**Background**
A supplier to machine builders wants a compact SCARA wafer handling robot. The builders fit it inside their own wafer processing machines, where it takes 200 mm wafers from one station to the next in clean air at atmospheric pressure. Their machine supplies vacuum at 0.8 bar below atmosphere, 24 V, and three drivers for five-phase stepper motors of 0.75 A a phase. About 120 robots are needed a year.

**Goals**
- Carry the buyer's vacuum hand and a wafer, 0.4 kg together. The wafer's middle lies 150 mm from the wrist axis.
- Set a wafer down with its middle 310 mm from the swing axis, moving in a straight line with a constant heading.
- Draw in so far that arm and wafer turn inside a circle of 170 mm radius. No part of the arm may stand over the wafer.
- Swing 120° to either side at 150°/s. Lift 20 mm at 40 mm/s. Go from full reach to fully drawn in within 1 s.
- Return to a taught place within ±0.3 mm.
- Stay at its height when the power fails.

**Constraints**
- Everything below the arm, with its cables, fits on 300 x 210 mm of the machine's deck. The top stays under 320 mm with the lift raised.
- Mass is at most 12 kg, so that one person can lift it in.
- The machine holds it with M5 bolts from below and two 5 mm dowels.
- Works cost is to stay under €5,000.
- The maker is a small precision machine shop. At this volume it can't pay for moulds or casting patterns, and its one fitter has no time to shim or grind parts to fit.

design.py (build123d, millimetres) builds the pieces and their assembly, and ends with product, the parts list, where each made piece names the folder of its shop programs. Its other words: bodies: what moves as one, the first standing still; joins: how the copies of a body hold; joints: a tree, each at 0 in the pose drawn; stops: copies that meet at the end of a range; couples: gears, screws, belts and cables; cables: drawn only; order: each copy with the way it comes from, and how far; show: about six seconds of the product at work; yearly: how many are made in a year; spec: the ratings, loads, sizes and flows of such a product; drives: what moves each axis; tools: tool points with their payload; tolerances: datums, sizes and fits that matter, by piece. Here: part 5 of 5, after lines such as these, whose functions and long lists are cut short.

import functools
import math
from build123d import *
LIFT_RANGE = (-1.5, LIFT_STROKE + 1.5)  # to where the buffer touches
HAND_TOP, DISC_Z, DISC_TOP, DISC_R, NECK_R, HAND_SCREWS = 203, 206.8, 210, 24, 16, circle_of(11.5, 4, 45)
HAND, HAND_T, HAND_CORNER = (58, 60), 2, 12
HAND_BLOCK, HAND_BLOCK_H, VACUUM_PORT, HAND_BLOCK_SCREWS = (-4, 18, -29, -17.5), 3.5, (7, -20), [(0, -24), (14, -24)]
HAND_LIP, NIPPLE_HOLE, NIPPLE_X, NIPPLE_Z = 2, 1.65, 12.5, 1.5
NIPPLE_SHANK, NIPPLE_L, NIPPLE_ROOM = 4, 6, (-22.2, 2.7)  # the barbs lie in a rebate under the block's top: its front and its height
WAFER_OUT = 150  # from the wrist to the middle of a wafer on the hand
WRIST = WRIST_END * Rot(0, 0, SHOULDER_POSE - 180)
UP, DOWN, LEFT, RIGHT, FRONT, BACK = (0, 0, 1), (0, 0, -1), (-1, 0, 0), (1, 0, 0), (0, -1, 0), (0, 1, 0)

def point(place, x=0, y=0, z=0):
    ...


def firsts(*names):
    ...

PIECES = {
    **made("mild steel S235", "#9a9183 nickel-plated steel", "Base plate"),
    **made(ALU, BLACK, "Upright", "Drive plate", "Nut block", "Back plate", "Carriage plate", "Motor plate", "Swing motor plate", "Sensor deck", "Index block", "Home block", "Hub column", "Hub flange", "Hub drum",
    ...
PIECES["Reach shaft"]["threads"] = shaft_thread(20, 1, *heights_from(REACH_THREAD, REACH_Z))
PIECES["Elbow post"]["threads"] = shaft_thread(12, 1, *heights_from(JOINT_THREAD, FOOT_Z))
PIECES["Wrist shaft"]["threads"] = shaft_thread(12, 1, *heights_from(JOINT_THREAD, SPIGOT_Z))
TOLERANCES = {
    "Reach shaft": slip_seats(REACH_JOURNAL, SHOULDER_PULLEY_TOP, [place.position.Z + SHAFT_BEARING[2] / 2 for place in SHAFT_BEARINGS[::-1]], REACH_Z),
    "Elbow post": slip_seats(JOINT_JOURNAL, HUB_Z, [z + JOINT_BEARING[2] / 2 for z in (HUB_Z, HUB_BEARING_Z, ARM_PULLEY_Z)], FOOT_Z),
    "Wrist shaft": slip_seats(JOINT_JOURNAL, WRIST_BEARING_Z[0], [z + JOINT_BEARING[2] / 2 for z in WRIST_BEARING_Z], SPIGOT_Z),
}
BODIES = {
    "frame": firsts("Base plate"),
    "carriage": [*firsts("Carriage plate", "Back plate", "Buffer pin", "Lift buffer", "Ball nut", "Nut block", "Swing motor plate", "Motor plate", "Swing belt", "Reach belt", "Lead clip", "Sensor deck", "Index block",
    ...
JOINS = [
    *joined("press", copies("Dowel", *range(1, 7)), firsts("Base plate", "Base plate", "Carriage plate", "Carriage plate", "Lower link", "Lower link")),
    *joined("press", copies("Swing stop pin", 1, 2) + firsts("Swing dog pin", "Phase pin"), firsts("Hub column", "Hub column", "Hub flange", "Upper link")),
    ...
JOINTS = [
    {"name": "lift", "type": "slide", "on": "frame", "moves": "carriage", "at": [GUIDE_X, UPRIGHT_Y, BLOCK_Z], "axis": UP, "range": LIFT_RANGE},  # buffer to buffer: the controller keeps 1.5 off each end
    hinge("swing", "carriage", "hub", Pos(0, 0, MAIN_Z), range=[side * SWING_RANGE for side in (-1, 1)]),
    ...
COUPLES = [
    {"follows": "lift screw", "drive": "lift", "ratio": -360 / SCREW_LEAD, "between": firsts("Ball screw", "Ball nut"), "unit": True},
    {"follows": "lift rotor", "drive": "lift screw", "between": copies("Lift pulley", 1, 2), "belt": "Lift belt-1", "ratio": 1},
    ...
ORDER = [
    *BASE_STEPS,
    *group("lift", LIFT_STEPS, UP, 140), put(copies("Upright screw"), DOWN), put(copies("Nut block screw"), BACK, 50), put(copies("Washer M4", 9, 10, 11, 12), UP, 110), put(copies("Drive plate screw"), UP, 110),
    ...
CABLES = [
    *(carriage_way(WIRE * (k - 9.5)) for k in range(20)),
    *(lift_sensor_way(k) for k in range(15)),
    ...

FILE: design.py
product = {
    "name": "SCARA wafer handling robot",
    "yearly": 120,
    "pieces": PIECES,
    "bodies": BODIES,
    "joins": JOINS,
    "joints": JOINTS,
    "couples": COUPLES,
    "stops": [{"joint": "lift", "at": end, "between": firsts("Lift buffer", "Upright")} for end in LIFT_RANGE],
    # the swing has stop pins too, and so has the reach: at the elbow for reaching out, at the shoulder for drawing back. They stand 2 to 5 degrees beyond the ranges that the controller keeps, and a limit sensor trips before each
    "drives": [  # lift: 0.13 N m standing and about 0.06 at 1500 rpm, on a lead of 2; swing and shoulder: 0.7 N m x 3, less the belt's loss
        {"joint": "lift", "by": firsts("Lift motor", "Lift motor shaft"), "rated": 150, "peak": 300, "speed": 50, "brake": True},
        {"joint": "swing", "by": firsts("Geared motor", "Geared motor shaft"), "rated": 1.9, "peak": 2, "speed": 180},
        {"joint": "shoulder", "by": ["Geared motor-2", "Geared motor shaft-2"], "rated": 1.9, "peak": 2, "speed": 150, "with": "swing"},
    ],
    "tools": [{"on": "Hand plate-1", "at": point(WRIST, 0, HAND[1] / 2, HAND_TOP), "payload_kg": 0.4}],
    "cables": CABLES,
    "order": ORDER,
    "tolerances": TOLERANCES,
    "show": [
        {"move": {"shoulder": 60}, "seconds": 0.8}, {"move": {"lift": 20}, "seconds": 0.5}, {"move": {"shoulder": 0}, "seconds": 0.8}, {"move": {"swing": 120}, "seconds": 0.9},
        {"move": {"shoulder": 66}, "seconds": 0.8}, {"move": {"lift": 0}, "seconds": 0.5}, {"move": {"shoulder": 0}, "seconds": 0.8}, {"move": {"swing": 0}, "seconds": 0.9},
    ],
    "spec": {"grams": 9500, "volts": 24,
             "loads": [{"on": "Hand plate-1", "newtons": 4, "way": DOWN, "at": point(WRIST, 0, WAFER_OUT, HAND_TOP)}],  # hand and wafer
             "flows": [{"of": "air", "bar": 0.8, "bore": 1, "in": point(WRIST, *VACUUM_PORT, HAND_TOP - HAND_T + 0.5), "out": point(WRIST, NIPPLE_X + NIPPLE_L - 0.5, VACUUM_PORT[1], HAND_TOP + NIPPLE_Z)}]},  # the hand's vacuum, 0.8 bar under the air's pressure
}
